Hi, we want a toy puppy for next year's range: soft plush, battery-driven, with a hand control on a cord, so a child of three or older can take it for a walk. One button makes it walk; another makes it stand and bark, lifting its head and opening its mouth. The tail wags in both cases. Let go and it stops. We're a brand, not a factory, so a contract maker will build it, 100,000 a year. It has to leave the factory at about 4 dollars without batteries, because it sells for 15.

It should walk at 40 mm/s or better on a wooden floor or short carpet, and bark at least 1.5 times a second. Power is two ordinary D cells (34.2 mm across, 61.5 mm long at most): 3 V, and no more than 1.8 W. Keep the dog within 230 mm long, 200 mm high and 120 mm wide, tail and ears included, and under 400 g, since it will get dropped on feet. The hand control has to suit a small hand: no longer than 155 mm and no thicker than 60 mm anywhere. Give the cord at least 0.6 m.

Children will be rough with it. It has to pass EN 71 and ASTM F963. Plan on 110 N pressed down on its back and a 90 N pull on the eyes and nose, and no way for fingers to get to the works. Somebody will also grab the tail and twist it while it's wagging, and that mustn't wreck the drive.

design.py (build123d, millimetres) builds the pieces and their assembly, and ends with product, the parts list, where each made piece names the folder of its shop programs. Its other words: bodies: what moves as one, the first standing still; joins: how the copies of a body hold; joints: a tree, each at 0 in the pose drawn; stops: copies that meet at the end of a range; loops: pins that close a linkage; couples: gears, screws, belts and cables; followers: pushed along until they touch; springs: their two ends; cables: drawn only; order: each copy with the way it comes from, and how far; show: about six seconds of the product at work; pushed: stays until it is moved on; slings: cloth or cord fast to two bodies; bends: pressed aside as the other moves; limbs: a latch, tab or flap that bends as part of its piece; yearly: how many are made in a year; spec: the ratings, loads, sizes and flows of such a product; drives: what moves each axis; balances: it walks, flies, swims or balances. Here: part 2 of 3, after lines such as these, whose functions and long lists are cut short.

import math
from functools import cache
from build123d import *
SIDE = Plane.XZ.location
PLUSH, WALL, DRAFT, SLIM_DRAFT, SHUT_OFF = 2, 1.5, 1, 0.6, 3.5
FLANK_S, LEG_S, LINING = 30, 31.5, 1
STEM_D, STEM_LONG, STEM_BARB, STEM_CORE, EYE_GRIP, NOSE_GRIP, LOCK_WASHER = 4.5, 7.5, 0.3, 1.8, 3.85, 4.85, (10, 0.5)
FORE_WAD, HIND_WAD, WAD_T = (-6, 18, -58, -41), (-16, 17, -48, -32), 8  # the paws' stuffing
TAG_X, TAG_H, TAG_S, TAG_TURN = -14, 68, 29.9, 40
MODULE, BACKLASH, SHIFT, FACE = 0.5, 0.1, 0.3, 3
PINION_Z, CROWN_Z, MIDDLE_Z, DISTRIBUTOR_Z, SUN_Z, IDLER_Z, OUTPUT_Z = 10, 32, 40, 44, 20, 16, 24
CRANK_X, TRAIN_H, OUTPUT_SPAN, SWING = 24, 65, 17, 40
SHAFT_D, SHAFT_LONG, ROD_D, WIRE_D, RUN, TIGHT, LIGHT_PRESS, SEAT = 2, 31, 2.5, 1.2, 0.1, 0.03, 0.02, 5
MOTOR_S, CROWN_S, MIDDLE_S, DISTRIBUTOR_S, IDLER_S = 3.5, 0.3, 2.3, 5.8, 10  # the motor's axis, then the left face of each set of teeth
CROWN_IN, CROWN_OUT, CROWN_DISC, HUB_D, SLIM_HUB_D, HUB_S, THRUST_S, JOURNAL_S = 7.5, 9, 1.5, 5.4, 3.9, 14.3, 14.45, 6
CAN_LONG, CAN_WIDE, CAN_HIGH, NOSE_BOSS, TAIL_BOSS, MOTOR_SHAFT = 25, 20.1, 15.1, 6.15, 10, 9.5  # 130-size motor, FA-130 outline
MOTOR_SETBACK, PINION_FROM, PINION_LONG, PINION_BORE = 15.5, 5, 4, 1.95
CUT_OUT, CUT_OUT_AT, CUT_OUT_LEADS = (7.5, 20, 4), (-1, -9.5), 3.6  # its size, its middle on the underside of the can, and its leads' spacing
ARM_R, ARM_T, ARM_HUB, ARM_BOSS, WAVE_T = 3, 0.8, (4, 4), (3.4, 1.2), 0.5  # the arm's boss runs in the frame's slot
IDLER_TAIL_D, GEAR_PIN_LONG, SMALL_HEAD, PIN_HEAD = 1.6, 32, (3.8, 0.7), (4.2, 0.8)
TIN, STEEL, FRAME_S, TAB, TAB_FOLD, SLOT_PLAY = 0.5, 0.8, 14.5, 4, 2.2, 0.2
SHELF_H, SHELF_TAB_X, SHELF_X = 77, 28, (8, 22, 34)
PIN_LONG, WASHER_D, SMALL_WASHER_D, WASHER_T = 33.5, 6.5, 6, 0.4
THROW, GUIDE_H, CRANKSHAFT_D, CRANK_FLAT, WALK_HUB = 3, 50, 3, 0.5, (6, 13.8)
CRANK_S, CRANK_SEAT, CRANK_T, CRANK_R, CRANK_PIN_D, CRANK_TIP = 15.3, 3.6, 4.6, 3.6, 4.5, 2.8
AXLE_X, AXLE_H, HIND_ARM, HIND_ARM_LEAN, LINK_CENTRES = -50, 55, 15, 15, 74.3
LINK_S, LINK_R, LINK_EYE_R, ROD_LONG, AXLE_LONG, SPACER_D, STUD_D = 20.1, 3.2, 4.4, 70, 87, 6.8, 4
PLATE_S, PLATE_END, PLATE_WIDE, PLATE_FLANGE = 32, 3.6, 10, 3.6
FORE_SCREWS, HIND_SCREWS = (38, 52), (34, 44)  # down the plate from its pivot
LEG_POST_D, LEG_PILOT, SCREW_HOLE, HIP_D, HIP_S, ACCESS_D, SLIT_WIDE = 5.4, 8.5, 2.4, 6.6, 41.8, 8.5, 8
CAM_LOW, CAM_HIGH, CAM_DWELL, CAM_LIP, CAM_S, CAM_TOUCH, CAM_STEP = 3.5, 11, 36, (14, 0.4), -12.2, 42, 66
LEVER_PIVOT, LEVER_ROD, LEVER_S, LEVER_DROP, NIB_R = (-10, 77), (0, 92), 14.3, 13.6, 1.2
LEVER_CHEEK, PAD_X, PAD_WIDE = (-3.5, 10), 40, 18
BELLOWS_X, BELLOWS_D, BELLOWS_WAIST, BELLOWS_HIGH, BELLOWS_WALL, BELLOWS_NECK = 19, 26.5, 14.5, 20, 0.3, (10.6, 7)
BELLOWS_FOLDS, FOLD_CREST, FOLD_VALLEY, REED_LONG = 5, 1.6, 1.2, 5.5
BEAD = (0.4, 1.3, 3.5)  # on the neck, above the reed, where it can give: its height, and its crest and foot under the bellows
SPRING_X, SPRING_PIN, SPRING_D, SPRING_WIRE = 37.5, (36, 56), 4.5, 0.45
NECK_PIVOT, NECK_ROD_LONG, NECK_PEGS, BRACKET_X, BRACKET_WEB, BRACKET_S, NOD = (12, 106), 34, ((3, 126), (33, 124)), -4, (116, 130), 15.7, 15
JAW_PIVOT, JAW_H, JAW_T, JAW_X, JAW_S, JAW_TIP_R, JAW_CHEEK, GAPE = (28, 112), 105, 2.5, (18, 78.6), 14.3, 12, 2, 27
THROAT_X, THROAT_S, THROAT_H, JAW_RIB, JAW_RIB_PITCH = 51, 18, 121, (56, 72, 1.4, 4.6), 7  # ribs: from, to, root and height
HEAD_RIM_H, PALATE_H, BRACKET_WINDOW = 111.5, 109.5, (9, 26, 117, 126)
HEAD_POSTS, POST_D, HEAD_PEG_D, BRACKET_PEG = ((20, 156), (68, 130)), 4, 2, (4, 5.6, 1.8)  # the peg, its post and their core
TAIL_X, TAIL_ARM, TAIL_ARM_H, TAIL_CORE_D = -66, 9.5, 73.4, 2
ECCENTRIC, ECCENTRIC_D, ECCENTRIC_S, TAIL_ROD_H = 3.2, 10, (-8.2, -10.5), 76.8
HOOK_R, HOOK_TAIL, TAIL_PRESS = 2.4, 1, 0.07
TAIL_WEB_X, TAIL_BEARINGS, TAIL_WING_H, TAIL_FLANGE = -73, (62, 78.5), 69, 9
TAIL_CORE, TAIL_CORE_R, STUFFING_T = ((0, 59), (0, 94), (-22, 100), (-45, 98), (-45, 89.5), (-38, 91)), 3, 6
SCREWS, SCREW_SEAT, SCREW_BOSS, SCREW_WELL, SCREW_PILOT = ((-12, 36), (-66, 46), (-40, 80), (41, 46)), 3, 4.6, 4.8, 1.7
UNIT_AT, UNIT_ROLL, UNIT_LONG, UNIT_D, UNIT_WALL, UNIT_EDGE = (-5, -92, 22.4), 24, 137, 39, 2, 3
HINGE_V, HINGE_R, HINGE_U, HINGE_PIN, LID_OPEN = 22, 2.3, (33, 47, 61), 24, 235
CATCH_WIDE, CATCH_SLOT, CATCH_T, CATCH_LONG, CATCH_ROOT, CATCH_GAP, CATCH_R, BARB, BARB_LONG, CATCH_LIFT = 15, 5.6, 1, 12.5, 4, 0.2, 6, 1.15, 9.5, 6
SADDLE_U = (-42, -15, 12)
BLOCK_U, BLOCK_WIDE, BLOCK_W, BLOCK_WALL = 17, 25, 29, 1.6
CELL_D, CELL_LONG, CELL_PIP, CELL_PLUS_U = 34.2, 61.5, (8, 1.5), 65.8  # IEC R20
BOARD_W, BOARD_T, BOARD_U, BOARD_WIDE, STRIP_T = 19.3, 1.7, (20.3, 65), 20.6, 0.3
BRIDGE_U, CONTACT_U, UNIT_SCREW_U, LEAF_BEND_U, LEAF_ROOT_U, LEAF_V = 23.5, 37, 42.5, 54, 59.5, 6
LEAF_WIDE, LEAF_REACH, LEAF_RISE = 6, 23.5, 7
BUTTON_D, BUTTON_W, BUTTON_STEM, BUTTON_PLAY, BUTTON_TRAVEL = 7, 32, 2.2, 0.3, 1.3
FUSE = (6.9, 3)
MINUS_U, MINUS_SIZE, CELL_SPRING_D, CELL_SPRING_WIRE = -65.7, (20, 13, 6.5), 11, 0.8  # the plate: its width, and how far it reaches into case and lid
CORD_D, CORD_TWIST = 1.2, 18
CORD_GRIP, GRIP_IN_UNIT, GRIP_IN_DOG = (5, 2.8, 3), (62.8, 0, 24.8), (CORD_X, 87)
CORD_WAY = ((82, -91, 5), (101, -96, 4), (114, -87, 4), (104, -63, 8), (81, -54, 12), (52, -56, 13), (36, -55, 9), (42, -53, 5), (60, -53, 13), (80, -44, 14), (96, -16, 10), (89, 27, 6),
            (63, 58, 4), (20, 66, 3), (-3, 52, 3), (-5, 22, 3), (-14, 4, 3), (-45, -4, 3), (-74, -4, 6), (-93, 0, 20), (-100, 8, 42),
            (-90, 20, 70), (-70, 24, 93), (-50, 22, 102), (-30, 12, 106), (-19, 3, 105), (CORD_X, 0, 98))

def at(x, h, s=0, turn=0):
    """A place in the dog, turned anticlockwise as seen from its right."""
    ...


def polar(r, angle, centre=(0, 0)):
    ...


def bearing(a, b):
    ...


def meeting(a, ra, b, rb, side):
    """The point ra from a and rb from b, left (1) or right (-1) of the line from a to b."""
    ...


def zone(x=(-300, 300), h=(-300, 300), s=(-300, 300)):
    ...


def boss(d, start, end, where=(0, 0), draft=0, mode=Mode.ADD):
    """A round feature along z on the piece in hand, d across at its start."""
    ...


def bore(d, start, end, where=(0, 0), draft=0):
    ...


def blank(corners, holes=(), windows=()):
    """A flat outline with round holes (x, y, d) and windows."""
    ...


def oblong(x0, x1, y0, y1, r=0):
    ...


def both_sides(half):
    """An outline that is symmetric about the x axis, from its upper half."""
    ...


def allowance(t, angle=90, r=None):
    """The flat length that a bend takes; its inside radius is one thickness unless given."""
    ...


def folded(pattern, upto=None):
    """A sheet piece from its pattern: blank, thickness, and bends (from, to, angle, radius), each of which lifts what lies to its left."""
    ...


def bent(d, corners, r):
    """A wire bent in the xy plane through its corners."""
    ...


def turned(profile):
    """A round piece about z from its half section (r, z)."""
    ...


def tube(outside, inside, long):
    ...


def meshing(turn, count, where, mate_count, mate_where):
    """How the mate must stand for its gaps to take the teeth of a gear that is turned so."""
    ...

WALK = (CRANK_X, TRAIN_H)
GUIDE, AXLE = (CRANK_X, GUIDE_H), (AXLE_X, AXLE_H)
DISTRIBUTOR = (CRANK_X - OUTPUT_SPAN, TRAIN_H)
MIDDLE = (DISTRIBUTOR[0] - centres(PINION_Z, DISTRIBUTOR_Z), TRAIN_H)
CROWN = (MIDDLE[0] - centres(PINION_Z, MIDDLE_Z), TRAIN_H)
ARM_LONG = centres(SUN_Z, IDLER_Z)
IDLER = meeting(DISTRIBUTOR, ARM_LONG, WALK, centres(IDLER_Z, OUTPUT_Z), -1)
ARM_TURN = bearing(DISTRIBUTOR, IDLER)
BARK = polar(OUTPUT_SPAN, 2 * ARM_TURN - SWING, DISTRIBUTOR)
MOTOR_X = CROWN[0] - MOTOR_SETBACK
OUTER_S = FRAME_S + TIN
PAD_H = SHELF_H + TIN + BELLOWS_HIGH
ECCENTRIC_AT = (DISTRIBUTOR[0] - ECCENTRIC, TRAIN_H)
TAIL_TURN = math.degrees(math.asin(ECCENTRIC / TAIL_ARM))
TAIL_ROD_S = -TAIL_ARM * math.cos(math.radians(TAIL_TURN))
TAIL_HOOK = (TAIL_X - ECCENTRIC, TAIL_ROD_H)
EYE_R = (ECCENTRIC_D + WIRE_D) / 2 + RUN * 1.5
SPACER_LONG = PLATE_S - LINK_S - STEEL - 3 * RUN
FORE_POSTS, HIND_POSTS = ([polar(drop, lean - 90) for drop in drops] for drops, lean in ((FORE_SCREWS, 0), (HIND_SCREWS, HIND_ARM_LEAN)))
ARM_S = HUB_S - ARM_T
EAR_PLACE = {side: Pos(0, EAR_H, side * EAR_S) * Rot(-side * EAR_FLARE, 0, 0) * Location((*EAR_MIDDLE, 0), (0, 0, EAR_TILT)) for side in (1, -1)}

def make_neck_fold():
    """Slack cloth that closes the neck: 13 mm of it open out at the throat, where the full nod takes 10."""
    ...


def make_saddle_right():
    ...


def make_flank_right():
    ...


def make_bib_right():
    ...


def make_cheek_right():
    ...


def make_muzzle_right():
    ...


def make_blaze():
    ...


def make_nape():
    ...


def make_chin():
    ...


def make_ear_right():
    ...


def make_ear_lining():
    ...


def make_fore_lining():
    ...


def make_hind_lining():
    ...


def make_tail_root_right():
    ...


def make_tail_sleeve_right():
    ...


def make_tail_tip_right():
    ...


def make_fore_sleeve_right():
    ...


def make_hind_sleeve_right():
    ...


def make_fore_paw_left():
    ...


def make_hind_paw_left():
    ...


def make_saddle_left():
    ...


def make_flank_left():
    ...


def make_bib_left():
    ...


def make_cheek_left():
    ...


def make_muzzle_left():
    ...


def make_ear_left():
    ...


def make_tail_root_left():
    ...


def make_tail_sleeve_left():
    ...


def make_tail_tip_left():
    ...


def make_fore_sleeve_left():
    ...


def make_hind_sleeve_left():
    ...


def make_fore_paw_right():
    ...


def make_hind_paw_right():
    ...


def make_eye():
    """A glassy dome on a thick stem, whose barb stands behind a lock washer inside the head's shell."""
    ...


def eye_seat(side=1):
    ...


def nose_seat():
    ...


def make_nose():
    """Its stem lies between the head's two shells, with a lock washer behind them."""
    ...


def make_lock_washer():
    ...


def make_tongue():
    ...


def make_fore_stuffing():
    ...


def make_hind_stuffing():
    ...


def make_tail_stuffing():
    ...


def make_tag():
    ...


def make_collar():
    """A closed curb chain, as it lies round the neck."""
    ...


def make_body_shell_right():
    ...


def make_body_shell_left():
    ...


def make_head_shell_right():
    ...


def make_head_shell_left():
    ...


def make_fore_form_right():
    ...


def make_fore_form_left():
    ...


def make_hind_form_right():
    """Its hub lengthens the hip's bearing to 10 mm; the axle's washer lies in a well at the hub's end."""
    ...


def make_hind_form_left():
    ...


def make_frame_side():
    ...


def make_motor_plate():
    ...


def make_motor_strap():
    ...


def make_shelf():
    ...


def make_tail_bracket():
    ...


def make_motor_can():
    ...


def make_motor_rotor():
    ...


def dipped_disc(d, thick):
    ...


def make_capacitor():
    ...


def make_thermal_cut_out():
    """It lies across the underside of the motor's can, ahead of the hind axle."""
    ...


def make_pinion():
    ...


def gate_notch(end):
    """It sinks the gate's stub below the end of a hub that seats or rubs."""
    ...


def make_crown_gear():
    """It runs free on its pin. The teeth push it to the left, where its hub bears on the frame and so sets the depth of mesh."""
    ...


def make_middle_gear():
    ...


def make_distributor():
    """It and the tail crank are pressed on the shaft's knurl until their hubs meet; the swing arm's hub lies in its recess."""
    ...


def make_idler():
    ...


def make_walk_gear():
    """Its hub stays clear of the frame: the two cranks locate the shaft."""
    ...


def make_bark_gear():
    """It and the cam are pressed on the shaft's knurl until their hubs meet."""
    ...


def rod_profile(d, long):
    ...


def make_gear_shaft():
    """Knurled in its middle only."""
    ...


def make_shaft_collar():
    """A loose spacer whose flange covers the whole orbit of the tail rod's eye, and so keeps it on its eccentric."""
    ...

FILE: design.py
def make_swing_arm():
    """Its hub holds the idler square; its boss, cast in one with the idler pin's seat, stops at the ends of the frame's slot."""
    with BuildPart() as arm:
        with BuildSketch():
            SlotCenterPoint((ARM_LONG / 2, 0), (ARM_LONG, 0), 2 * ARM_R)
        extrude(amount=ARM_T)
        boss(ARM_HUB[0], 0, -ARM_HUB[1], draft=DRAFT)
        boss(ARM_BOSS[0], ARM_T, ARM_T + ARM_BOSS[1], (ARM_LONG, 0), DRAFT)
        bore(SHAFT_D + 0.8 * RUN, -ARM_HUB[1], ARM_T)
        bore(IDLER_TAIL_D - TIGHT, 0, ARM_T + ARM_BOSS[1], (ARM_LONG, 0))
    return arm.part


def idler_pin_profile():
    """Its knurled tail is pressed into the swing arm up to the shoulder."""
    (d, high), tail, end = SMALL_HEAD, IDLER_TAIL_D / 2, HUB_S + ARM_BOSS[1]
    return [(0, IDLER_S - high), (d / 2, IDLER_S - high), (d / 2, IDLER_S), (SHAFT_D / 2, IDLER_S), (SHAFT_D / 2, ARM_S), (tail, ARM_S), (tail, end - 0.2), (tail - 0.2, end), (0, end)]


def make_idler_pin():
    return turned(idler_pin_profile())


def make_wave_washer():
    return tube(5, 2.2, WAVE_T)


def pin_profile(d, long, head):
    return [(0, -head[1]), (head[0] / 2, -head[1]), (head[0] / 2, 0), (d / 2, 0), (d / 2, long - 0.3), (d / 2 - 0.3, long), (0, long)]


def make_cross_pin():
    return turned(pin_profile(ROD_D, PIN_LONG, PIN_HEAD))


def make_gear_pin():
    return turned(pin_profile(SHAFT_D, GEAR_PIN_LONG, SMALL_HEAD))


def make_push_on_washer():
    return tube(WASHER_D, ROD_D - 0.04, WASHER_T)


def make_small_washer():
    return tube(SMALL_WASHER_D, SHAFT_D - 0.04, WASHER_T)


# ---- Legs

CRANKSHAFT_END, FLAT_X = CRANK_S + CRANK_SEAT, CRANKSHAFT_D / 2 - CRANK_FLAT


def make_crankshaft():
    """Knurled under the walk gear only; the opposed flats on its ends clock the two cranks and pass through the bearings."""
    with BuildPart() as shaft:
        add(turned(rod_profile(CRANKSHAFT_D, 2 * CRANKSHAFT_END)))
        add([zone(x=(FLAT_X, 300), s=(CRANK_S, 300)), zone(x=(-300, -FLAT_X), s=(-300, -CRANK_S))], mode=Mode.SUBTRACT)
    return shaft.part


def make_crank():
    """Cast in one with its pin, which carries the side link and, on its tip, the fore leg; it is pressed up to the shoulder of the shaft's flat."""
    shoulder = PLATE_S - 2 * RUN - CRANK_S
    with BuildPart() as crank:
        with BuildSketch():
            SlotCenterPoint((THROW / 2, 0), (THROW, 0), 2 * CRANK_R)
        extrude(amount=CRANK_T, taper=DRAFT)
        boss(CRANK_PIN_D, CRANK_T, shoulder, (THROW, 0), SLIM_DRAFT)
        boss(ROD_D, shoulder, shoulder + CRANK_TIP, (THROW, 0))
        chamfer(crank.edges().sort_by(Axis.Z)[-1], 0.3)
        with BuildSketch():
            Circle((CRANKSHAFT_D - TIGHT) / 2)
            with Locations((FLAT_X, 0)):
                Rectangle(CRANKSHAFT_D, CRANKSHAFT_D, align=(Align.MIN, Align.CENTER), mode=Mode.SUBTRACT)
        extrude(amount=CRANK_SEAT + RUN, mode=Mode.SUBTRACT)
    return crank.part


def make_leg_spacer():
    with BuildPart() as spacer:
        boss(SPACER_D, 0, SPACER_LONG, draft=SLIM_DRAFT)
        bore(CRANK_PIN_D + RUN, 0, SPACER_LONG, draft=-SLIM_DRAFT)
    return spacer.part


def make_leg_rod():
    return turned(rod_profile(ROD_D, ROD_LONG))


def make_hind_axle():
    return turned(rod_profile(ROD_D, AXLE_LONG))


def side_link_pattern():
    half = [(-LINK_EYE_R, LINK_EYE_R, LINK_EYE_R - 0.2), (2, LINK_EYE_R, 4), (7, LINK_R, 4), (LINK_CENTRES + LINK_R, LINK_R, LINK_R - 0.2)]
    return blank(both_sides(half), [(0, 0, CRANK_PIN_D + 1.5 * RUN), (LINK_CENTRES, 0, ROD_D + RUN / 2)]), STEEL, []


def make_side_link():
    return folded(side_link_pattern)


def rivet_end(d, start, head, as_set):
    """The end of a profile that passes through a steel plate at z = start and is riveted over."""
    end = start + STEEL
    if as_set:
        return [(d / 2, start), (d / 2, end), (head[0] / 2, end), (head[0] / 2, end + head[1], 0.2), (0, end + head[1])]
    return [(d / 2, start), (d / 2, end + head[1] * (head[0] / d) ** 2), (0, end + head[1] * (head[0] / d) ** 2)]


def link_stud_profile(as_set=True):
    """Drawn from the leg's plate inward to the link, on which it is riveted."""
    shoulder = PLATE_S - RUN - LINK_S - STEEL
    return [(0, -3), (ROD_D / 2 - 0.3, -3), (ROD_D / 2, -2.7), (ROD_D / 2, 0), (STUD_D / 2, 0), (STUD_D / 2, shoulder), *rivet_end(ROD_D, shoulder, (3.6, 0.7), as_set)]


def make_link_stud():
    return turned(link_stud_profile())


def leg_plate(screws, pins, windows=()):
    """A channel that hangs from its pivot; the flanges bear a sideways push on the paw."""
    root, bend = PLATE_WIDE / 2 - 2 * STEEL, allowance(STEEL)
    line, half, top, foot = root + bend / 2, root + bend + PLATE_FLANGE - 2 * STEEL, PLATE_END, -screws[-1] - PLATE_END
    holes = [*((0, -drop, ROD_D + 1.5 * RUN) for drop in pins), *((0, -drop, SCREW_HOLE) for drop in screws)]
    return blank(oblong(-half, half, foot, top, 1.5), holes, windows), STEEL, [((line, top), (line, foot), 90, STEEL), ((-line, foot), (-line, top), 90, STEEL)]


def fore_plate_pattern():
    drop = TRAIN_H - GUIDE_H
    return leg_plate(FORE_SCREWS, [0], [blank(oblong(-ROD_D / 2 - RUN, ROD_D / 2 + RUN, -drop - THROW - 2, -drop + THROW + 2, ROD_D / 2))])


def make_fore_plate():
    return folded(fore_plate_pattern)


def hind_plate_pattern():
    return leg_plate(HIND_SCREWS, [0, HIND_ARM])


def make_hind_plate():
    return folded(hind_plate_pattern)


# ---- Bark

def make_bark_cam():
    """A snail: it rises all round, dwells, and lets the lever drop from a small lip at +x."""
    rise = 360 - CAM_DWELL - CAM_LIP[0]
    with BuildPart() as cam:
        with BuildSketch(Plane.XY.offset(CAM_S)):
            with BuildLine():
                Spline([polar(CAM_LOW + (CAM_HIGH - CAM_LOW) * k / 20, rise * k / 20) for k in range(21)])
                CenterArc((0, 0), CAM_HIGH, rise, CAM_DWELL)
                Polyline(polar(CAM_HIGH, -CAM_LIP[0]), (CAM_HIGH + CAM_LIP[1], 0), (CAM_LOW, 0))
            make_face()
        extrude(amount=THRUST_S + CAM_S, dir=(0, 0, -1))
        boss(HUB_D, CAM_S, 0, draft=SLIM_DRAFT)
        bore(SHAFT_D - LIGHT_PRESS, -THRUST_S, 0)
        gate_notch(0)
    return cam.part


def lever_pattern():
    """A channel over the bellows that fills the frame's width; its left cheek reaches down to the cam."""
    root, bend, top = LEVER_S - 2 * STEEL, allowance(STEEL), PAD_H - STEEL
    (back, front), (x, h) = LEVER_CHEEK, LEVER_PIVOT
    nib = polar(NIB_R / math.sin(math.radians(26.5)), 73.5 + 180, polar(CAM_HIGH + NIB_R, CAM_TOUCH, BARK))
    heel = [(back, 91, 3), (x - 3.6, h + 2, 3), (x - 3.6, h - 3.6, 3)]
    right = [*heel, (x + 5, h - 3.6, 3), (front, 86, 3)]
    left = [*heel, (13.4, 73.5, 2), (14, 63, 3), (*polar(4, 100, nib), 3), (*nib, NIB_R), (*polar(9, 47, nib), 3), (19.5, 74, 4), (front, 85, 3)]

    def flat(points, side):
        return [(p[0], side * (root + bend + top - p[1]), *p[2:]) for p in points]

    pad = both_sides([(front, root - 0.4), (front + 6, PAD_WIDE / 2, 2), (PAD_X - 9, PAD_WIDE / 2, 4), (PAD_X + 0.5, 2.5, 2)])
    holes = [(SPRING_X, 0, 1.6), *both_sides(flat([(*p, ROD_D + RUN) for p in (LEVER_PIVOT, LEVER_ROD)], 1))]
    line = root + bend / 2
    return blank([*flat(left, 1), *pad, *flat(right[::-1], -1)], holes), STEEL, [((back, line), (front, line), -90, STEEL), ((front, -line), (back, -line), -90, STEEL)]


def make_bark_lever():
    return folded(lever_pattern)


def bellows_profile(depth=0):
    """The bought squeaker: 1.4 N shuts its folds through the lever's 6.4 mm, where the spring still presses with 2.5 N."""
    pitch = (BELLOWS_HIGH - FOLD_CREST) / (BELLOWS_FOLDS - 1)
    rise = (pitch - FOLD_CREST - FOLD_VALLEY) / 2
    crest, waist, neck = (d / 2 - depth for d in (BELLOWS_D, BELLOWS_WAIST, BELLOWS_NECK[0]))
    folds = []
    for z in (k * pitch for k in range(BELLOWS_FOLDS)):
        folds += [(crest, z + depth, 0.7 - depth), (crest, z + FOLD_CREST - depth, 0.7 - depth),
                  (waist, z + FOLD_CREST + rise - depth, 0.5 + depth), (waist, z + pitch - rise + depth, 0.5 + depth)]
    bead = [(neck, -BEAD[2]), (neck + BEAD[0], -BEAD[1]), (neck, -TIN - RUN)]
    return [(0, -BELLOWS_NECK[1] - depth), (neck, -BELLOWS_NECK[1] - depth), *bead, (neck, depth), *folds[:-2], (0, BELLOWS_HIGH - depth)]


def make_bellows():
    with BuildPart() as bellows:
        add(turned(bellows_profile()))
        add(turned(bellows_profile(BELLOWS_WALL)), mode=Mode.SUBTRACT)
    return bellows.part


def make_reed():
    d = BELLOWS_NECK[0] - 2 * BELLOWS_WALL
    with BuildPart() as reed:
        boss(d, 0, REED_LONG)
        bore(d - 2, 1, REED_LONG)
        bore(2.5, 0, 1)
    return reed.part


BARK_SPRING_TOP = (SPRING_X, PAD_H)
BARK_SPRING_FOOT = polar(ROD_D / 2, bearing(SPRING_PIN, BARK_SPRING_TOP), SPRING_PIN)
BARK_SPRING_LONG = math.dist(BARK_SPRING_FOOT, BARK_SPRING_TOP) - 0.1


def make_bark_spring():
    return tube(SPRING_D, SPRING_D - 2 * SPRING_WIRE, BARK_SPRING_LONG)


def make_neck_rod():
    return turned(rod_profile(ROD_D, NECK_ROD_LONG))


def bracket_pattern():
    """Drawn on its web, x upward; its cheeks turn on the neck pin, carry the head and the jaw, and lean with two fingers on the lever's rod."""
    root, bend, (low, high) = BRACKET_S - 2 * TIN, allowance(TIN), BRACKET_WEB
    start, arm, (x, h) = BRACKET_X + 2 * TIN, bearing(NECK_PIVOT, LEVER_ROD), JAW_PIVOT
    touch = polar(ROD_D / 2, arm + 90, LEVER_ROD)
    tip = polar(3, arm, touch)
    cheek = [(start + 0.5, low), (start + 0.5, 111, 3), (*polar(-11, arm, touch), 3), (*tip, 1.5), (*polar(4, arm + 90, tip), 1.5), (x + 3.6, h - 3, 3),
             (NECK_PEGS[1][0] + 6, NECK_PEGS[1][1], 4), (NECK_PEGS[1][0] + 2, high, 3)]
    holes = [(*NECK_PIVOT, ROD_D + RUN), (*JAW_PIVOT, ROD_D + RUN), *((*peg, BRACKET_PEG[0] + RUN) for peg in NECK_PEGS)]

    def flat(points):
        return [(p[1], root + bend + p[0] - start, *p[2:]) for p in points]

    line = root + bend / 2
    window = flat(oblong(*BRACKET_WINDOW, 2))
    windows = [blank([(u, side * v, r) for u, v, r in window]) for side in (1, -1)]
    return blank(both_sides(flat(cheek)), both_sides(flat(holes)), windows), TIN, [((low, line), (high, line), 90, TIN), ((high, -line), (low, -line), 90, TIN)]


def make_neck_bracket():
    return folded(bracket_pattern)


def make_jaw():
    """It lies on the rim of the body's shell, so the mouth opens as the head goes up; its throat wall then shuts the way behind the palate."""
    (back, tip), (start, end, root, deep), (x, h) = JAW_X, JAW_RIB, JAW_PIVOT
    front, high = THROAT_X + WALL, THROAT_H - JAW_H
    edge = [(front, JAW_S), (front, THROAT_S), (THROAT_X, THROAT_S), (THROAT_X, JAW_S), (back, JAW_S)]
    with BuildPart() as jaw:
        with BuildSketch(Plane.XY.offset(JAW_T)):
            add(blank(both_sides(edge)))
            add(blank(oblong(back - 1, THROAT_X, JAW_CHEEK - JAW_S, JAW_S - JAW_CHEEK)), mode=Mode.SUBTRACT)
        extrude(amount=high - JAW_T, taper=SLIM_DRAFT)
        with BuildSketch(Plane.XZ):
            add(blank([(back - 1, JAW_T), (x - 3, h - JAW_H + 3.6, 4), (THROAT_X - 3, high + 0.5), (back - 1, high + 0.5)]))
        extrude(amount=THROAT_S, both=True, mode=Mode.SUBTRACT)
        with BuildSketch(Plane.XY.offset(JAW_T)):
            add(blank(both_sides([(tip, JAW_S, JAW_TIP_R), *edge])))
        extrude(amount=-JAW_T, taper=DRAFT)
        with BuildSketch():
            with Locations(((start + end) / 2, 0)), GridLocations(0, JAW_RIB_PITCH, 1, 3):
                SlotOverall(end - start, root)
        extrude(amount=-deep, taper=DRAFT)  # the ribs fill out the chin
        with BuildSketch(Plane.XZ):
            with Locations((x, h - JAW_H)):
                Circle((ROD_D + 2 * RUN) / 2)
        extrude(amount=THROAT_S, both=True, mode=Mode.SUBTRACT)
    return jaw.part


# ---- Tail

def make_tail_crank():
    inner, outer = ECCENTRIC_S
    with BuildPart() as crank:
        boss(ECCENTRIC_D, inner, outer, (ECCENTRIC, 0))
        boss(ECCENTRIC_D + 2.4, inner, inner + 1, (ECCENTRIC, 0))
        boss(HUB_D, inner + 1, 0, draft=SLIM_DRAFT)
        bore(SHAFT_D - LIGHT_PRESS, outer, 0)
    return crank.part


def tail_rod_corners():
    """From the top of its eye back to the hook that goes down through the tail lever."""
    x, h = TAIL_HOOK[0] - ECCENTRIC_AT[0], TAIL_HOOK[1] - ECCENTRIC_AT[1]
    leave = bearing((0, 0), (x, h)) - math.degrees(math.acos(EYE_R / math.hypot(x, h)))
    under = 2 * TAIL_ARM_H + WALL - TAIL_ROD_H - ECCENTRIC_AT[1]
    return leave, [polar(EYE_R, leave), (x, h), (x, under), (x + HOOK_R + HOOK_TAIL, under)]


EYE_WRAP = 315


def make_tail_rod():
    leave, corners = tail_rod_corners()
    with BuildPart() as rod:
        with BuildLine() as path:
            CenterArc((0, 0), EYE_R, leave - EYE_WRAP, EYE_WRAP)
            FilletPolyline(*corners, radius=HOOK_R)
        with BuildSketch(Plane(corners[0], z_dir=Vector(corners[1]) - Vector(corners[0]))):
            Circle(WIRE_D / 2)
        sweep(path=path.wire())
    return rod.part


def make_tail_lever():
    """Its nylon hub is a clutch that slips at 0.12 to 0.24 N m if the tail is wrenched: wagging takes 0.003, and the spring-wire rod bows at 0.34."""
    low, high = TAIL_BEARINGS[0] + TIN + RUN, TAIL_BEARINGS[1] - TIN - RUN
    with BuildPart() as lever:
        with BuildSketch(Plane.XY.offset(TAIL_ARM_H)):
            SlotCenterPoint((0, TAIL_ARM / 2), (0, TAIL_ARM), HUB_D - 0.6)
        extrude(amount=WALL)
        boss(HUB_D - 1, TAIL_ARM_H, low, draft=DRAFT)
        boss(HUB_D - 1, TAIL_ARM_H + WALL, high, draft=DRAFT)
        bore(TAIL_CORE_D - TAIL_PRESS, high, TAIL_ARM_H + WALL)
        bore(TAIL_CORE_D + RUN / 2, TAIL_ARM_H + WALL, low, draft=-SLIM_DRAFT)
        bore(WIRE_D + 3 * RUN, low, high, (0, TAIL_ARM))
    return lever.part


def make_tail_core():
    """Soft wire, so that the tail can be bent; its end is turned back in the stuffing."""
    return bent(TAIL_CORE_D, TAIL_CORE, TAIL_CORE_R)


# ---- Hand unit

@cache
def barrel(depth=0):
    """Half of the round case, toward +w, with draft on its ends."""
    r, half = UNIT_D / 2 - depth, UNIT_LONG / 2 - depth
    with BuildPart() as form:
        with BuildSketch(Plane.XY.offset(-1)):
            Rectangle(2 * half, 2 * UNIT_D)
        extrude(amount=UNIT_D, taper=DRAFT)
        Cylinder(r, 2 * UNIT_LONG, rotation=(0, 90, 0), mode=Mode.INTERSECT)
        fillet([e for e in form.edges() if e.geom_type == GeomType.ELLIPSE], UNIT_EDGE - depth)
        add(zone(s=(-depth / 4, 300)), mode=Mode.INTERSECT)
    return form.part


@cache
def switch_block(depth=0):
    with BuildPart() as block:
        with BuildSketch(Plane.XY.offset(10)):
            add(blank(oblong(BLOCK_U + depth, UNIT_LONG / 2 - 0.35 - depth, depth - BLOCK_WIDE / 2, BLOCK_WIDE / 2 - depth, 2.5 - depth)))
        extrude(amount=BLOCK_W - depth - 10, taper=DRAFT)
        fillet(block.edges().group_by(Axis.Z)[-1], 2 - depth)
    return block.part


def knuckles(start, end, hole):
    """The two halves of the hinges that belong to the piece in hand."""
    for side in (1, -1):
        with BuildPart() as knuckle:
            with BuildSketch(Plane.YZ.offset(side * start)):
                with Locations((HINGE_V, 0)):
                    Circle(HINGE_R)
                Polygon((UNIT_D / 2 - 1, 0), (HINGE_V, 0), (HINGE_V, HINGE_R), (UNIT_D / 2 - 1.2, HINGE_R + 1), align=None)
            extrude(amount=side * (end - start))
        add(knuckle.part)
        add(Solid.make_cylinder(hole / 2, end - start, Plane((side * start, HINGE_V, 0), z_dir=(side, 0, 0))), mode=Mode.SUBTRACT)


def cell_saddles():
    """Low ribs that bed the two cells."""
    with BuildPart(mode=Mode.PRIVATE) as ribs:
        with BuildSketch(*(Plane.YZ.offset(u) for u in SADDLE_U)):
            Circle(UNIT_D / 2 - UNIT_WALL / 4)
            Circle(CELL_D / 2 + RUN, mode=Mode.SUBTRACT)
        extrude(amount=0.6, both=True)
        add(zone(s=(0, 300)), mode=Mode.INTERSECT)
    return ribs.part


CEILING_W = BLOCK_W - BLOCK_WALL
BOARD_TOP = BOARD_W + BOARD_T


def catch_block(wide, outer, inner, start, long, draft):
    with BuildPart() as block:
        with BuildSketch(Plane.XY.offset(start)):
            add(blank(oblong(-wide / 2, wide / 2, outer, inner)))
        extrude(amount=long, taper=draft)
    return block.part


def cord_notch():
    return zone((UNIT_LONG / 2 - 3.5, UNIT_LONG), (-2, 2), (CEILING_W - 3, BLOCK_W))


def make_case():
    with BuildPart() as case:
        add([barrel(), switch_block()])
        add(catch_block(CATCH_SLOT - 0.2, -UNIT_D / 2 - BARB, -BARB_LONG - 6, 0, BARB_LONG, DRAFT))
        add([barrel(UNIT_WALL), switch_block(BLOCK_WALL)], mode=Mode.SUBTRACT)
        knuckles(HINGE_U[1] + RUN, HINGE_U[2], SHAFT_D - LIGHT_PRESS)
        add(cell_saddles())
        boss(SCREW_BOSS, BOARD_TOP, CEILING_W + 0.5, (UNIT_SCREW_U, 0), -DRAFT)
        bore(SCREW_PILOT, BOARD_TOP, CEILING_W, (UNIT_SCREW_U, 0))
        for u in (CONTACT_U, LEAF_BEND_U + 2):
            boss(2.4, BOARD_TOP, CEILING_W + 0.5, (u, 0), -DRAFT)
        for side in (1, -1):
            bore(BUTTON_D + 0.3, CEILING_W - 1, BLOCK_W, (CONTACT_U, side * LEAF_V))
            with BuildPart():
                with BuildSketch(Plane.XY.offset(8)):
                    add(blank(oblong(MINUS_U + STEEL + 0.3, MINUS_U + STEEL + 1.5, *sorted((side * 7, side * 19)))))
                extrude(amount=10, taper=-SLIM_DRAFT)
                with BuildSketch():  # a rib behind the minus plate keeps it off the end wall, and so clear of the lid
                    add(blank(oblong(UNIT_WALL / 2 - UNIT_LONG / 2, MINUS_U - RUN, *sorted((side * 4, side * 5.2)))))
                extrude(amount=UNIT_D / 2, taper=-SLIM_DRAFT / 1.2)
                add(barrel(UNIT_WALL / 2), mode=Mode.INTERSECT)
        add(zone((MINUS_U + 4, BLOCK_U + 3), (-0.7, 0.7), (10, UNIT_D / 2 - 1.2)), mode=Mode.SUBTRACT)  # the minus lead's groove
        add(cord_notch(), mode=Mode.SUBTRACT)
    return case.part


def catch_slot():
    return catch_block(CATCH_SLOT, -UNIT_D, -UNIT_D / 2 - CATCH_GAP, -BARB_LONG - RUN, 30, -SHUT_OFF)


def make_lid():
    """Drawn open side down, like the case; the catch is a round-ended loop that springs over the case's barb."""
    inner = -UNIT_D / 2 - CATCH_GAP
    with BuildPart() as lid:
        add(barrel())
        add(barrel(UNIT_WALL), mode=Mode.SUBTRACT)
        knuckles(HINGE_U[0], HINGE_U[1] - RUN, SHAFT_D + RUN)
        add(cell_saddles())
        with BuildPart() as catch:
            add(catch_block(CATCH_WIDE, inner - CATCH_T, inner + 1.5, 0, CATCH_ROOT, DRAFT))
            add(catch_block(CATCH_WIDE, inner - CATCH_T, inner, 0, -CATCH_LONG, SLIM_DRAFT))
            chamfer(catch.edges().group_by(Axis.Z)[0].sort_by(Axis.Y)[-1], 0.4)
            with BuildSketch(Plane.XZ):
                add(blank([(CATCH_WIDE / 2, CATCH_ROOT), (-CATCH_WIDE / 2, CATCH_ROOT), (-CATCH_WIDE / 2, -CATCH_LONG, CATCH_R), (CATCH_WIDE / 2, -CATCH_LONG, CATCH_R)]))
            extrude(amount=UNIT_D, both=True, mode=Mode.INTERSECT)
            add(catch_slot(), mode=Mode.SUBTRACT)
    return lid.part


def make_hinge_pin():
    return turned([(0.8, 0), (0.9, 0), (1, 0.4), (1, HINGE_PIN - 0.4), (0.9, HINGE_PIN), (0.8, HINGE_PIN)])


RIVETS = [(u, side * LEAF_V) for u in (BRIDGE_U, CONTACT_U, LEAF_ROOT_U) for side in (1, -1)]


def make_switch_board():
    with BuildPart() as board:
        with BuildSketch():
            add(blank(oblong(*BOARD_U, -BOARD_WIDE / 2, BOARD_WIDE / 2, 1.5), [(UNIT_SCREW_U, 0, 2.5), *((*p, 2.1) for p in RIVETS)]))
        extrude(amount=BOARD_T)
    return board.part


def leaf_pattern():
    half = LEAF_WIDE / 2
    corners = oblong(LEAF_BEND_U - LEAF_REACH, BOARD_U[1] - 0.5, -half, half, 1)
    return blank(corners, [(LEAF_ROOT_U, 0, 2.1)]), STRIP_T, [((LEAF_BEND_U, -half), (LEAF_BEND_U, half), LEAF_RISE, 3 * STRIP_T)]


def make_leaf():
    return folded(leaf_pattern)


def leaf_top(u):
    """How high the top of a leaf stands over the board."""
    return STRIP_T / math.cos(math.radians(LEAF_RISE)) + (LEAF_BEND_U - u) * math.tan(math.radians(LEAF_RISE))


LEAF_TIP_U = LEAF_BEND_U - LEAF_REACH * math.cos(math.radians(LEAF_RISE))


def bridge_pattern():
    """The minus contact: both leaves rest against its lip."""
    half, bend, first = LEAF_V + 3, allowance(STRIP_T), BRIDGE_U + 4
    second = first + bend + leaf_top(LEAF_TIP_U) - 3 * STRIP_T
    flat = blank(oblong(BRIDGE_U - 3, second + 5, -half, half, 1), [(BRIDGE_U, side * LEAF_V, 2.1) for side in (1, -1)])
    return flat, STRIP_T, [((first, half), (first, -half), 90, STRIP_T), ((second, half), (second, -half), -90, STRIP_T)]


def make_minus_bridge():
    return folded(bridge_pattern)


def plus_strip_pattern():
    """Joins the two contact rivets under the board to the cells' plus pole."""
    line = CELL_PLUS_U - STRIP_T + allowance(STRIP_T) / 2
    half = [(CONTACT_U - 3, LEAF_V + 3, 1), (CONTACT_U + 3, LEAF_V + 3, 1), (CONTACT_U + 3, 4.5, 1), (UNIT_SCREW_U + 4, 4.5, 1), (LEAF_ROOT_U - 3, 3, 1), (line + BOARD_W + 3, 3, 2)]
    holes = [(UNIT_SCREW_U, 0, 5.4), *((CONTACT_U, side * LEAF_V, 2.1) for side in (1, -1))]
    return blank(both_sides(half), holes), STRIP_T, [((line, 3), (line, -3), -90, STRIP_T)]


def make_plus_strip():
    return folded(plus_strip_pattern)


def minus_plate_pattern():
    wide, in_case, in_lid = MINUS_SIZE
    return blank(oblong(-in_case, in_lid, -wide / 2, wide / 2, 1)), STEEL, []


def make_minus_plate():
    return folded(minus_plate_pattern)


CELL_SPRING_LONG = CELL_PLUS_U - 2 * CELL_LONG - MINUS_U - STEEL


def make_cell_spring():
    return tube(CELL_SPRING_D, CELL_SPRING_D - 2 * CELL_SPRING_WIRE, CELL_SPRING_LONG)


def make_button():
    """Its stem stands right over the contact rivet, and just clear of the leaf, so that the leaf always gets back to the bridge."""
    foot = BOARD_TOP + leaf_top(CONTACT_U - BUTTON_STEM / 2) + BUTTON_PLAY
    with BuildPart() as button:
        boss(BUTTON_D, CEILING_W, BUTTON_W, draft=DRAFT)
        fillet(button.edges().sort_by(Axis.Z)[-1], 1)
        boss(BUTTON_D + 1.3, CEILING_W - 1, CEILING_W)
        bore(BUTTON_D - 1.8, CEILING_W - 1, BUTTON_W - WALL, draft=DRAFT)
        boss(BUTTON_STEM, foot, BUTTON_W - WALL, draft=-DRAFT)
    return button.part


def make_fuse():
    return dipped_disc(*FUSE)


def make_cord_grip():
    return tube(*CORD_GRIP)


def make_cell():
    with BuildPart() as cell:
        boss(CELL_D, 0, CELL_LONG - CELL_PIP[1])
        fillet(cell.edges().filter_by(GeomType.CIRCLE), 0.8)
        boss(CELL_PIP[0], 0, CELL_LONG)
    return cell.part


def make_rivet():
    return turned([(0, 1.2), (1, 0.95), (1.75, 0), (1, 0), (1, -2), (1.75, -2), (1, -2.95), (0, -3.2)])


def tapping_screw(long):
    return turned([(0, 1.8), (1.4, 1.8), (2.1, 1), (2.1, 0), (1.1, 0), (1.1, 1.75 - long), (0.2, -long), (0, -long)])


def make_shell_screw():
    return tapping_screw(9.5)


def make_board_screw():
    return tapping_screw(6.5)


def make_leg_screw():
    return tapping_screw(6.5)


# ---- Places

def across(x, h=0, s=0):
    """A place on a plate that stands across the dog: x up, y to the right, z forward."""
    return Plane((x, -s, h), x_dir=(0, 0, 1), z_dir=(1, 0, 0)).location


def outward(where, s, side, turn=0):
    """A place on the right (1) or left (-1) whose z points out of the dog."""
    return at(*where, side * s, turn) * Rot(90 - 90 * side, 0, 0)


def spot(where, s=0):
    return [where[0], -s, where[1]]


SIDES = (1, -1)
CRANK_PIN = {side: (CRANK_X + side * THROW, TRAIN_H) for side in SIDES}
STUD = {side: meeting(AXLE, HIND_ARM, CRANK_PIN[side], LINK_CENTRES, -1) for side in SIDES}
FORE = {side: at(*CRANK_PIN[side], side * LEG_S, bearing(CRANK_PIN[side], GUIDE) + 90) for side in SIDES}
HIND = {side: at(*AXLE, side * LEG_S, bearing(AXLE, STUD[side]) + 90 - HIND_ARM_LEAN) for side in SIDES}
ON_LEG = {side: Rot(0, 90 - 90 * side, 0) * Pos(0, 0, PLATE_S - LEG_S) for side in SIDES}
BEHIND = {1: Pos(0, 0, -LINING), -1: Pos()}
CRANK = {side: outward(WALK, CRANK_S, side, 90 - 90 * side) for side in SIDES}
WASHER_S = PLATE_S + STEEL + 2 * RUN
LEG_PINS = {side: ((CRANK_PIN[side], WASHER_S), (STUD[side], WASHER_S), (GUIDE, WASHER_S), (AXLE, HIP_S + 2 * RUN)) for side in SIDES}
IN_PAW = {1: Pos(0, 0, -LINING - WAD_T), -1: Pos(0, 0, LINING)}
CROSS_PINS = ((LEVER_PIVOT, OUTER_S), (SPRING_PIN, OUTER_S), (NECK_PIVOT, BRACKET_S), (JAW_PIVOT, BRACKET_S))

IDLER_TURN = meshing(0, OUTPUT_Z, WALK, IDLER_Z, IDLER)
DISTRIBUTOR_TURN = meshing(IDLER_TURN, IDLER_Z, IDLER, SUN_Z, DISTRIBUTOR)
MIDDLE_TURN = meshing(DISTRIBUTOR_TURN, DISTRIBUTOR_Z, DISTRIBUTOR, PINION_Z, MIDDLE)
CROWN_TURN = meshing(MIDDLE_TURN, MIDDLE_Z, MIDDLE, PINION_Z, CROWN)
PINION_TURN = -90 + 180 / PINION_Z - (CROWN_TURN - 180) * CROWN_Z / PINION_Z
BARK_TURN = meshing(IDLER_TURN - SWING, IDLER_Z, polar(ARM_LONG, ARM_TURN - SWING, DISTRIBUTOR), OUTPUT_Z, BARK)
MOTOR = across(MOTOR_X, TRAIN_H, MOTOR_S)
CAPACITOR = MOTOR * Pos(CAN_HIGH / 2, 0, 10 - CAN_LONG) * Rot(0, 90, 0)
CUT_OUT_PLACE = MOTOR * Pos(-CAN_HIGH / 2, *CUT_OUT_AT) * Rot(0, -90, 0)

TAIL_HUB = Pos(TAIL_X, 0, 0) * Rot(0, 0, TAIL_TURN)
TAIL_PLACE = TAIL_HUB * SIDE
UNIT = Pos(*UNIT_AT) * Rot(-90 - UNIT_ROLL, 0, 0)
ALONG_UNIT = Rot(0, 90, 0)
TAG = at(TAG_X, TAG_H, TAG_S, TAG_TURN)


if __name__ == "__main__":
    frame_side, shaft, gear_pin, washer, cross_pin = make_frame_side(), make_gear_shaft(), make_gear_pin(), make_push_on_washer(), make_cross_pin()
    crank, spacer, link, stud, leg_screw = make_crank(), make_leg_spacer(), make_side_link(), make_link_stud(), make_leg_screw()
    fore_plate, hind_plate, screw, eye = make_fore_plate(), make_hind_plate(), make_shell_screw(), make_eye()
    ear_lining, fore_lining, hind_lining, cord_grip = make_ear_lining(), make_fore_lining(), make_hind_lining(), make_cord_grip()
    small_washer, lock_washer, fore_stuffing, hind_stuffing = make_small_washer(), make_lock_washer(), make_fore_stuffing(), make_hind_stuffing()
    stuffing, leaf, button, rivet, cell, hinge_pin = make_tail_stuffing(), make_leaf(), make_button(), make_rivet(), make_cell(), make_hinge_pin()
    assembly = Compound(children=[
        *[at(0, 0, s) * frame_side for s in (FRAME_S, -OUTER_S)],  # Frame side
        across(MOTOR_X, TRAIN_H) * make_motor_plate(),  # Motor plate-1
        across(MOTOR_X - CAN_LONG - TIN, TRAIN_H) * make_motor_strap(),  # Motor strap-1
        Pos(0, 0, SHELF_H) * make_shelf(),  # Shelf-1
        across(TAIL_WEB_X) * make_tail_bracket(),  # Tail bracket-1
        MOTOR * make_motor_can(),  # Motor can-1
        MOTOR * make_motor_rotor(),  # Motor rotor-1
        CAPACITOR * make_capacitor(),  # Capacitor-1
        CUT_OUT_PLACE * make_thermal_cut_out(),  # Thermal cut-out-1
        MOTOR * Pos(0, 0, PINION_FROM) * Rot(0, 0, PINION_TURN) * make_pinion(),  # Pinion-1
        at(*CROWN, 0, CROWN_TURN) * make_crown_gear(),  # Crown gear-1
        at(*MIDDLE, 0, MIDDLE_TURN) * make_middle_gear(),  # Middle gear-1
        at(*DISTRIBUTOR, 0, DISTRIBUTOR_TURN) * make_distributor(),  # Distributor gear-1
        at(*IDLER, 0, IDLER_TURN) * make_idler(),  # Idler gear-1
        at(*WALK) * make_walk_gear(),  # Walk gear-1
        at(*BARK, 0, BARK_TURN) * make_bark_gear(),  # Bark gear-1
        *[outward(p, -OUTER_S, -1) * gear_pin for p in (CROWN, MIDDLE)],  # Gear pin
        *[at(*p) * shaft for p in (DISTRIBUTOR, BARK)],  # Gear shaft
        at(*DISTRIBUTOR) * make_shaft_collar(),  # Shaft collar-1
        at(*DISTRIBUTOR, ARM_S, ARM_TURN) * make_swing_arm(),  # Swing arm-1
        at(*IDLER) * make_idler_pin(),  # Idler pin-1
        at(*IDLER, IDLER_S + FACE) * make_wave_washer(),  # Wave washer-1
        at(*WALK) * make_crankshaft(),  # Crankshaft-1
        *[CRANK[side] * crank for side in SIDES],  # Crank
        *[outward(CRANK_PIN[side], LINK_S + STEEL + 1.5 * RUN, side) * spacer for side in SIDES],  # Leg spacer
        at(*GUIDE) * make_leg_rod(),  # Leg rod-1

        at(*AXLE) * make_hind_axle(),  # Hind axle-1
        *[outward(CRANK_PIN[side], LINK_S, side, bearing(CRANK_PIN[side], STUD[side])) * link for side in SIDES],  # Side link
        *[outward(STUD[side], RUN - PLATE_S, -side) * stud for side in SIDES],  # Link stud
        *[FORE[side] * ON_LEG[side] * fore_plate for side in SIDES],  # Fore leg plate
        *[HIND[side] * Rot(0, 0, HIND_ARM_LEAN) * ON_LEG[side] * hind_plate for side in SIDES],  # Hind leg plate
        *[outward(p, s, side) * washer for side in SIDES for p, s in LEG_PINS[side]],  # Push-on washer
        *[outward(p, s, -1) * washer for p, s in CROSS_PINS],  # Push-on washer
        *[outward(LEVER_ROD, LEVER_S, side) * washer for side in SIDES],  # Push-on washer
        *[outward(p, -s, -1) * cross_pin for p, s in CROSS_PINS],  # Cross pin
        at(*LEVER_ROD) * make_neck_rod(),  # Neck rod-1
        at(*BARK, 0, CAM_STEP) * make_bark_cam(),  # Bark cam-1
        Pos(0, 0, PAD_H) * make_bark_lever(),  # Bark lever-1
        Pos(BELLOWS_X, 0, SHELF_H + TIN) * make_bellows(),  # Bellows-1
        Pos(BELLOWS_X, 0, SHELF_H + TIN - BEAD[2] - REED_LONG) * make_reed(),  # Reed-1
        at(*BARK_SPRING_FOOT, 0, bearing(SPRING_PIN, BARK_SPRING_TOP)) * Rot(0, 90, 0) * make_bark_spring(),  # Bark spring-1
        across(BRACKET_X) * make_neck_bracket(),  # Neck bracket-1
        Pos(0, 0, JAW_H) * make_jaw(),  # Jaw-1
        at(*DISTRIBUTOR, 0, 180) * make_tail_crank(),  # Tail crank-1
        at(*ECCENTRIC_AT, TAIL_ROD_S) * make_tail_rod(),  # Tail rod-1
        TAIL_HUB * make_tail_lever(),  # Tail lever-1
        TAIL_PLACE * make_tail_core(),  # Tail core-1
        *[TAIL_PLACE * Pos(0, 0, s) * stuffing for s in (TAIL_CORE_D / 2 - 0.4, 0.4 - TAIL_CORE_D / 2 - STUFFING_T)],  # Tail stuffing
        SIDE * make_body_shell_right(),  # Body shell right-1
        SIDE * make_body_shell_left(),  # Body shell left-1
        *[at(*p, SCREW_SEAT) * screw for p in SCREWS],  # Shell screw
        SIDE * make_head_shell_right(),  # Head shell right-1
        SIDE * make_head_shell_left(),  # Head shell left-1
        FORE[1] * make_fore_form_right(),  # Fore form right-1
        FORE[-1] * make_fore_form_left(),  # Fore form left-1
        HIND[1] * make_hind_form_right(),  # Hind form right-1
        HIND[-1] * make_hind_form_left(),  # Hind form left-1
        *[leg[side] * Pos(*p, side * (PLATE_S - LEG_S)) * Rot(90 + 90 * side, 0, 0) * leg_screw for side in SIDES for leg, posts in ((FORE, FORE_POSTS), (HIND, HIND_POSTS)) for p in posts],  # Leg screw
        SIDE * make_neck_fold(),  # Neck fold-1
        SIDE * make_saddle_right(),  # Saddle right-1
        SIDE * make_saddle_left(),  # Saddle left-1
        SIDE * make_flank_right(),  # Flank right-1
        SIDE * make_flank_left(),  # Flank left-1
        SIDE * make_bib_right(),  # Bib right-1
        SIDE * make_bib_left(),  # Bib left-1
        SIDE * make_cheek_right(),  # Cheek right-1
        SIDE * make_cheek_left(),  # Cheek left-1
        SIDE * make_muzzle_right(),  # Muzzle right-1
        SIDE * make_muzzle_left(),  # Muzzle left-1
        SIDE * make_blaze(),  # Blaze-1
        SIDE * make_nape(),  # Nape-1
        SIDE * make_chin(),  # Chin-1
        SIDE * EAR_PLACE[1] * make_ear_right(),  # Ear right-1
        SIDE * EAR_PLACE[-1] * make_ear_left(),  # Ear left-1
        *[SIDE * EAR_PLACE[side] * BEHIND[side] * ear_lining for side in SIDES],  # Ear lining
        TAIL_PLACE * make_tail_root_right(),  # Tail root right-1
        TAIL_PLACE * make_tail_root_left(),  # Tail root left-1
        TAIL_PLACE * make_tail_sleeve_right(),  # Tail sleeve right-1
        TAIL_PLACE * make_tail_sleeve_left(),  # Tail sleeve left-1
        TAIL_PLACE * make_tail_tip_right(),  # Tail tip right-1
        TAIL_PLACE * make_tail_tip_left(),  # Tail tip left-1
        FORE[1] * make_fore_sleeve_right(),  # Fore sleeve right-1
        FORE[-1] * make_fore_sleeve_left(),  # Fore sleeve left-1
        FORE[1] * Pos(0, 0, -LINING) * make_fore_paw_right(),  # Fore paw right-1
        FORE[-1] * Pos(0, 0, LINING) * make_fore_paw_left(),  # Fore paw left-1
        *[FORE[side] * BEHIND[side] * fore_lining for side in SIDES],  # Fore lining
        HIND[1] * make_hind_sleeve_right(),  # Hind sleeve right-1
        HIND[-1] * make_hind_sleeve_left(),  # Hind sleeve left-1
        HIND[1] * Pos(0, 0, -LINING) * make_hind_paw_right(),  # Hind paw right-1
        HIND[-1] * Pos(0, 0, LINING) * make_hind_paw_left(),  # Hind paw left-1
        *[HIND[side] * BEHIND[side] * hind_lining for side in SIDES],  # Hind lining
        *[FORE[side] * IN_PAW[side] * fore_stuffing for side in SIDES],  # Fore stuffing
        *[HIND[side] * IN_PAW[side] * hind_stuffing for side in SIDES],  # Hind stuffing
        *[SIDE * eye_seat(side).location * eye for side in SIDES],  # Eye
        SIDE * nose_seat().location * make_nose(),  # Nose-1
        *[SIDE * seat.offset(-grip - LOCK_WASHER[1]).location * lock_washer for seat, grip in ((eye_seat(1), EYE_GRIP), (eye_seat(-1), EYE_GRIP), (nose_seat(), NOSE_GRIP))],  # Lock washer
        *[place * small_washer for place in (outward(CROWN, OUTER_S, -1), outward(MIDDLE, OUTER_S, -1), Pos(TAIL_X, 0, TAIL_BEARINGS[0] - WASHER_T - 2 * RUN))],  # Small push-on washer
        Pos(0, 0, JAW_H + JAW_T) * make_tongue(),  # Tongue-1
        SIDE * make_collar(),  # Collar chain-1
        TAG * make_tag(),  # Tag-1
        UNIT * make_case(),  # Battery case-1
        UNIT * Rot(0, 180, 0) * make_lid(),  # Battery lid-1
        *[UNIT * Pos(side * (HINGE_U[2] - HINGE_PIN / 2) - HINGE_PIN / 2, HINGE_V, 0) * ALONG_UNIT * hinge_pin for side in SIDES],  # Hinge pin
        UNIT * Pos(0, 0, BOARD_W) * make_switch_board(),  # Switch plate-1
        *[UNIT * Pos(0, side * LEAF_V, BOARD_TOP) * leaf for side in SIDES],  # Contact leaf
        UNIT * Pos(0, 0, BOARD_TOP) * make_minus_bridge(),  # Minus bridge-1
        UNIT * Pos(BRIDGE_U, 0, BOARD_TOP + STRIP_T) * make_fuse(),  # Fuse-1
        UNIT * Pos(0, 0, BOARD_W - STRIP_T) * make_plus_strip(),  # Plus strip-1
        *[UNIT * Pos(u, v, BOARD_TOP + STRIP_T * (u != CONTACT_U)) * rivet for u, v in RIVETS],  # Contact rivet
        UNIT * Pos(UNIT_SCREW_U, 0, BOARD_W) * Rot(180, 0, 0) * make_board_screw(),  # Switch screw-1
        *[UNIT * Pos(CONTACT_U, side * LEAF_V, 0) * button for side in SIDES],  # Button
        UNIT * Pos(MINUS_U, 0, 0) * ALONG_UNIT * make_minus_plate(),  # Minus plate-1
        UNIT * Pos(MINUS_U + STEEL, 0, 0) * ALONG_UNIT * make_cell_spring(),  # Cell spring-1
        *[UNIT * Pos(CELL_PLUS_U - k * CELL_LONG, 0, 0) * ALONG_UNIT * cell for k in (1, 2)],  # Cell
        *[place * cord_grip for place in (UNIT * Pos(*GRIP_IN_UNIT) * ALONG_UNIT, Pos(*spot(GRIP_IN_DOG)))],  # Cord grip
    ])


# ---- The product

def made(material, finish, *names, **more):
    return {name: {"folder": name.lower().replace(" ", "_").replace("-", "_"), "material": material, "finish": finish, **more} for name in names}


def pair(*names):
    return [f"{name} {hand}" for name in names for hand in ("right", "left")]


def one(*names):
    return [f"{name}-1" for name in names]


def several(name, *numbers):
    return [f"{name}-{k}" for k in numbers]


def in_unit(u, v, w):
    return list((UNIT * Pos(u, v, w)).position)


def unit_way(u, v, w):
    return list(Vector(in_unit(u, v, w)) - UNIT.position)


def put(way, travel, *copies):
    return {"put": list(copies), "from": list(way), "travel": travel}


def first(*copies):
    return {"put": list(copies)}


def hinge(name, on, moves, where, s=0, **more):
    return {"name": name, "type": "hinge", "on": on, "moves": moves, "at": spot(where, s), "axis": RIGHT, **more}


def cord(side):
    """One core of the twisted pair, from its leaf in the hand unit to the motor: the right one to its terminal, the left one to the cut-out."""
    line = Edge.make_spline([in_unit(UNIT_LONG / 2 + 5, 0, CEILING_W - 2), *CORD_WAY])
    count = 4 * round(line.length / CORD_TWIST)
    (u, _, w), (x, h) = GRIP_IN_UNIT, GRIP_IN_DOG
    points = [in_unit(LEAF_ROOT_U + 3, side * LEAF_V, BOARD_TOP + STRIP_T + CORD_D / 2), in_unit(u - 2.5, side * 4, w - 0.8), in_unit(u, side * 0.7, w), in_unit(u + 3.5, side * 0.7, w + 0.3)]
    sideways = Vector(unit_way(0, side, 0))
    for k in range(count + 1):
        along = line % (k / count)
        sideways = (sideways - along * along.dot(sideways)).normalized()
        points.append(list(line @ (k / count) + sideways * (CORD_D / 2 + 0.05)))
        sideways = along.cross(sideways)
    points += [spot((x, h + 4), side * 0.7), spot((x, h - 1), side * 0.7), spot((-23, 79), 3 + side), spot((-35, 75.5), MOTOR_S + 4 * side)]
    points += [spot((-46, 74), MOTOR_S + 5.6 * side), terminal(side)] if side > 0 else [spot((-40, 74.9), -2.2), *cut_out_lead(1)]
    return [["frame", [round(v, 2) for v in p]] for p in points]


def terminal(side):
    return list((MOTOR * Pos(CAN_HIGH / 2 + 1.5, side * 5, 3 - CAN_LONG)).position)


def cut_out_lead(side):
    """The front (1) or rear (-1) lead of the cut-out, from the top of the motor's can down its left side."""
    end = (CUT_OUT_PLACE * Pos(side * CUT_OUT_LEADS / 2, -CUT_OUT[1] / 2, CUT_OUT[2] / 2)).position
    over = [polar(CAN_WIDE / 2 + 1.35, turn, (MOTOR_S, TRAIN_H)) for turn in (140, 160, 180)]
    return [*(spot((end.X, h), s) for s, h in (*over, (-9.2, 60.5), (-9.2, 56.3))), list(end)]


RIGHT, LEFT, UP, DOWN, FRONT, BACK = [0, -1, 0], [0, 1, 0], [0, 0, 1], [0, 0, -1], [1, 0, 0], [-1, 0, 0]
OUT, HAND, NUMBER = {1: RIGHT, -1: LEFT}, {1: "right", -1: "left"}, {1: 1, -1: 2}
BLACK_PLUSH, WHITE_PLUSH, ZINC_PLATED = "#1b1f28 fabric", "#efebe3 fabric", "zinc steel"
MOTOR_NAME = "brushed DC motor 130, 3 V 0.6 A, 7000 rpm at 0.8 mN m"
SQUEAKER_NAME = "bellows squeaker 26 x 20 for toys, with its reed"
REDUCTION = CROWN_Z * MIDDLE_Z * DISTRIBUTOR_Z / PINION_Z**3
TO_BUTTONS, TO_LID = unit_way(0, 0, 1), unit_way(0, 0, -1)
RUN_UP = 3 * 360 * OUTPUT_Z / SUN_Z  # the distributor's turn for three strides or three barks

pieces = {
    **made("fabric", BLACK_PLUSH, *pair("Saddle", "Cheek", "Ear", "Tail root", "Tail sleeve"), "Nape", "Ear lining", "Neck fold"),
    **made("fabric", WHITE_PLUSH, *pair("Flank", "Bib", "Muzzle", "Tail tip", "Fore sleeve", "Fore paw", "Hind sleeve", "Hind paw"), "Fore lining", "Hind lining", "Blaze", "Chin"),
    **made("felt", "#b3261e felt", "Tongue"),
    **made("foam", "white foam", "Tail stuffing", "Fore stuffing", "Hind stuffing"),
    **made("card", "#d9d4ce card", "Tag"),
    **made("HIPS", "#ece8df plastic", *pair("Body shell", "Head shell", "Fore form", "Hind form")),
    **made("ABS", "#ece8df plastic", "Switch plate", "Jaw"),
    **made("PC", "#0c0c0e plastic", "Nose"),
    **made("PC", "#2a160c plastic", "Eye"),
    **made("ABS", "#17509c plastic", "Battery case", "Battery lid"),
    **made("ABS", "#c0281e plastic", "Button"),
    **made("acetal (POM)", "white plastic", "Crown gear", "Middle gear", "Distributor gear", "Idler gear", "Walk gear", "Bark gear", "Bark cam", "Tail crank",
           "Shaft collar", "Leg spacer"),
    **made("PA6", "white plastic", "Tail lever"),
    **made("zinc", "zinc", "Crank", "Swing arm"),
    **made("brass C360", "brass", "Pinion"),
    **made("steel DC01", ZINC_PLATED, "Frame side", "Motor plate", "Fore leg plate", "Hind leg plate", "Bark lever", "Neck bracket", "Tail core"),
    **made("spring steel", ZINC_PLATED, "Side link", "Tail rod"),
    **made("steel DC01", "nickel", "Minus plate"),
    **made("spring steel", "nickel", "Cell spring"),
    **made("steel DC01", ZINC_PLATED, "Motor strap", "Shelf", "Tail bracket", set=True),
    **made("cold-heading steel C10C", ZINC_PLATED, "Gear shaft", "Gear pin", "Idler pin", "Leg rod", "Neck rod", "Cross pin"),
    **made("case-hardening steel 16MnCr5", ZINC_PLATED, "Crankshaft"),
    **made("bolt steel 23MnB4", ZINC_PLATED, "Hind axle"),
    **made("brass C260", "brass", "Link stud", set=True),
    **made("stainless steel 304", "stainless steel", "Bark spring"),
    **made("phosphor bronze", "phosphor bronze", "Contact leaf", flexible=True),
    **made("brass C260", "nickel", "Minus bridge", "Plus strip"),
    "Motor can": {"bought": MOTOR_NAME, "finish": "zinc steel", "material": "steel", "grams": 12},
    "Motor rotor": {"bought": MOTOR_NAME, "finish": "steel", "material": "steel", "grams": 5},
    "Capacitor": {"bought": "ceramic disc capacitor 100 nF 50 V", "finish": "#c8742a paint", "material": "ceramic", "grams": 0.2},
    "Thermal cut-out": {"bought": "bimetal thermal cut-out 20 x 7.5 x 4, sleeved, with leads, opens at 70 C, closes again when cool", "finish": "white plastic", "material": "steel", "grams": 1.5},
    "Bellows": {"bought": SQUEAKER_NAME, "finish": "#e9e4d0 plastic", "material": "LDPE", "grams": 1.5, "flexible": True},
    "Reed": {"bought": SQUEAKER_NAME, "finish": "white plastic", "material": "PS", "grams": 0.4},
    "Collar chain": {"bought": "gilt curb chain 3.8 mm with closing ring", "finish": "#d9a04a brass", "material": "brass", "grams": 5},
    "Push-on washer": {"bought": "push-on washer for a 2.5 mm shaft", "finish": "blackened steel", "material": "spring steel", "grams": 0.08},
    "Small push-on washer": {"bought": "push-on washer for a 2 mm shaft", "finish": "blackened steel", "material": "spring steel", "grams": 0.06},
    "Lock washer": {"bought": "clawed lock washer 10 x 0.5 for 4.5 mm safety eyes", "finish": "zinc steel", "material": "spring steel", "grams": 0.2},
    "Fuse": {"bought": "resettable PTC fuse, radial, 6 V, holds 0.75 A, trips at 1.3 A", "finish": "#d8b23a paint", "material": "epoxy", "grams": 0.3},
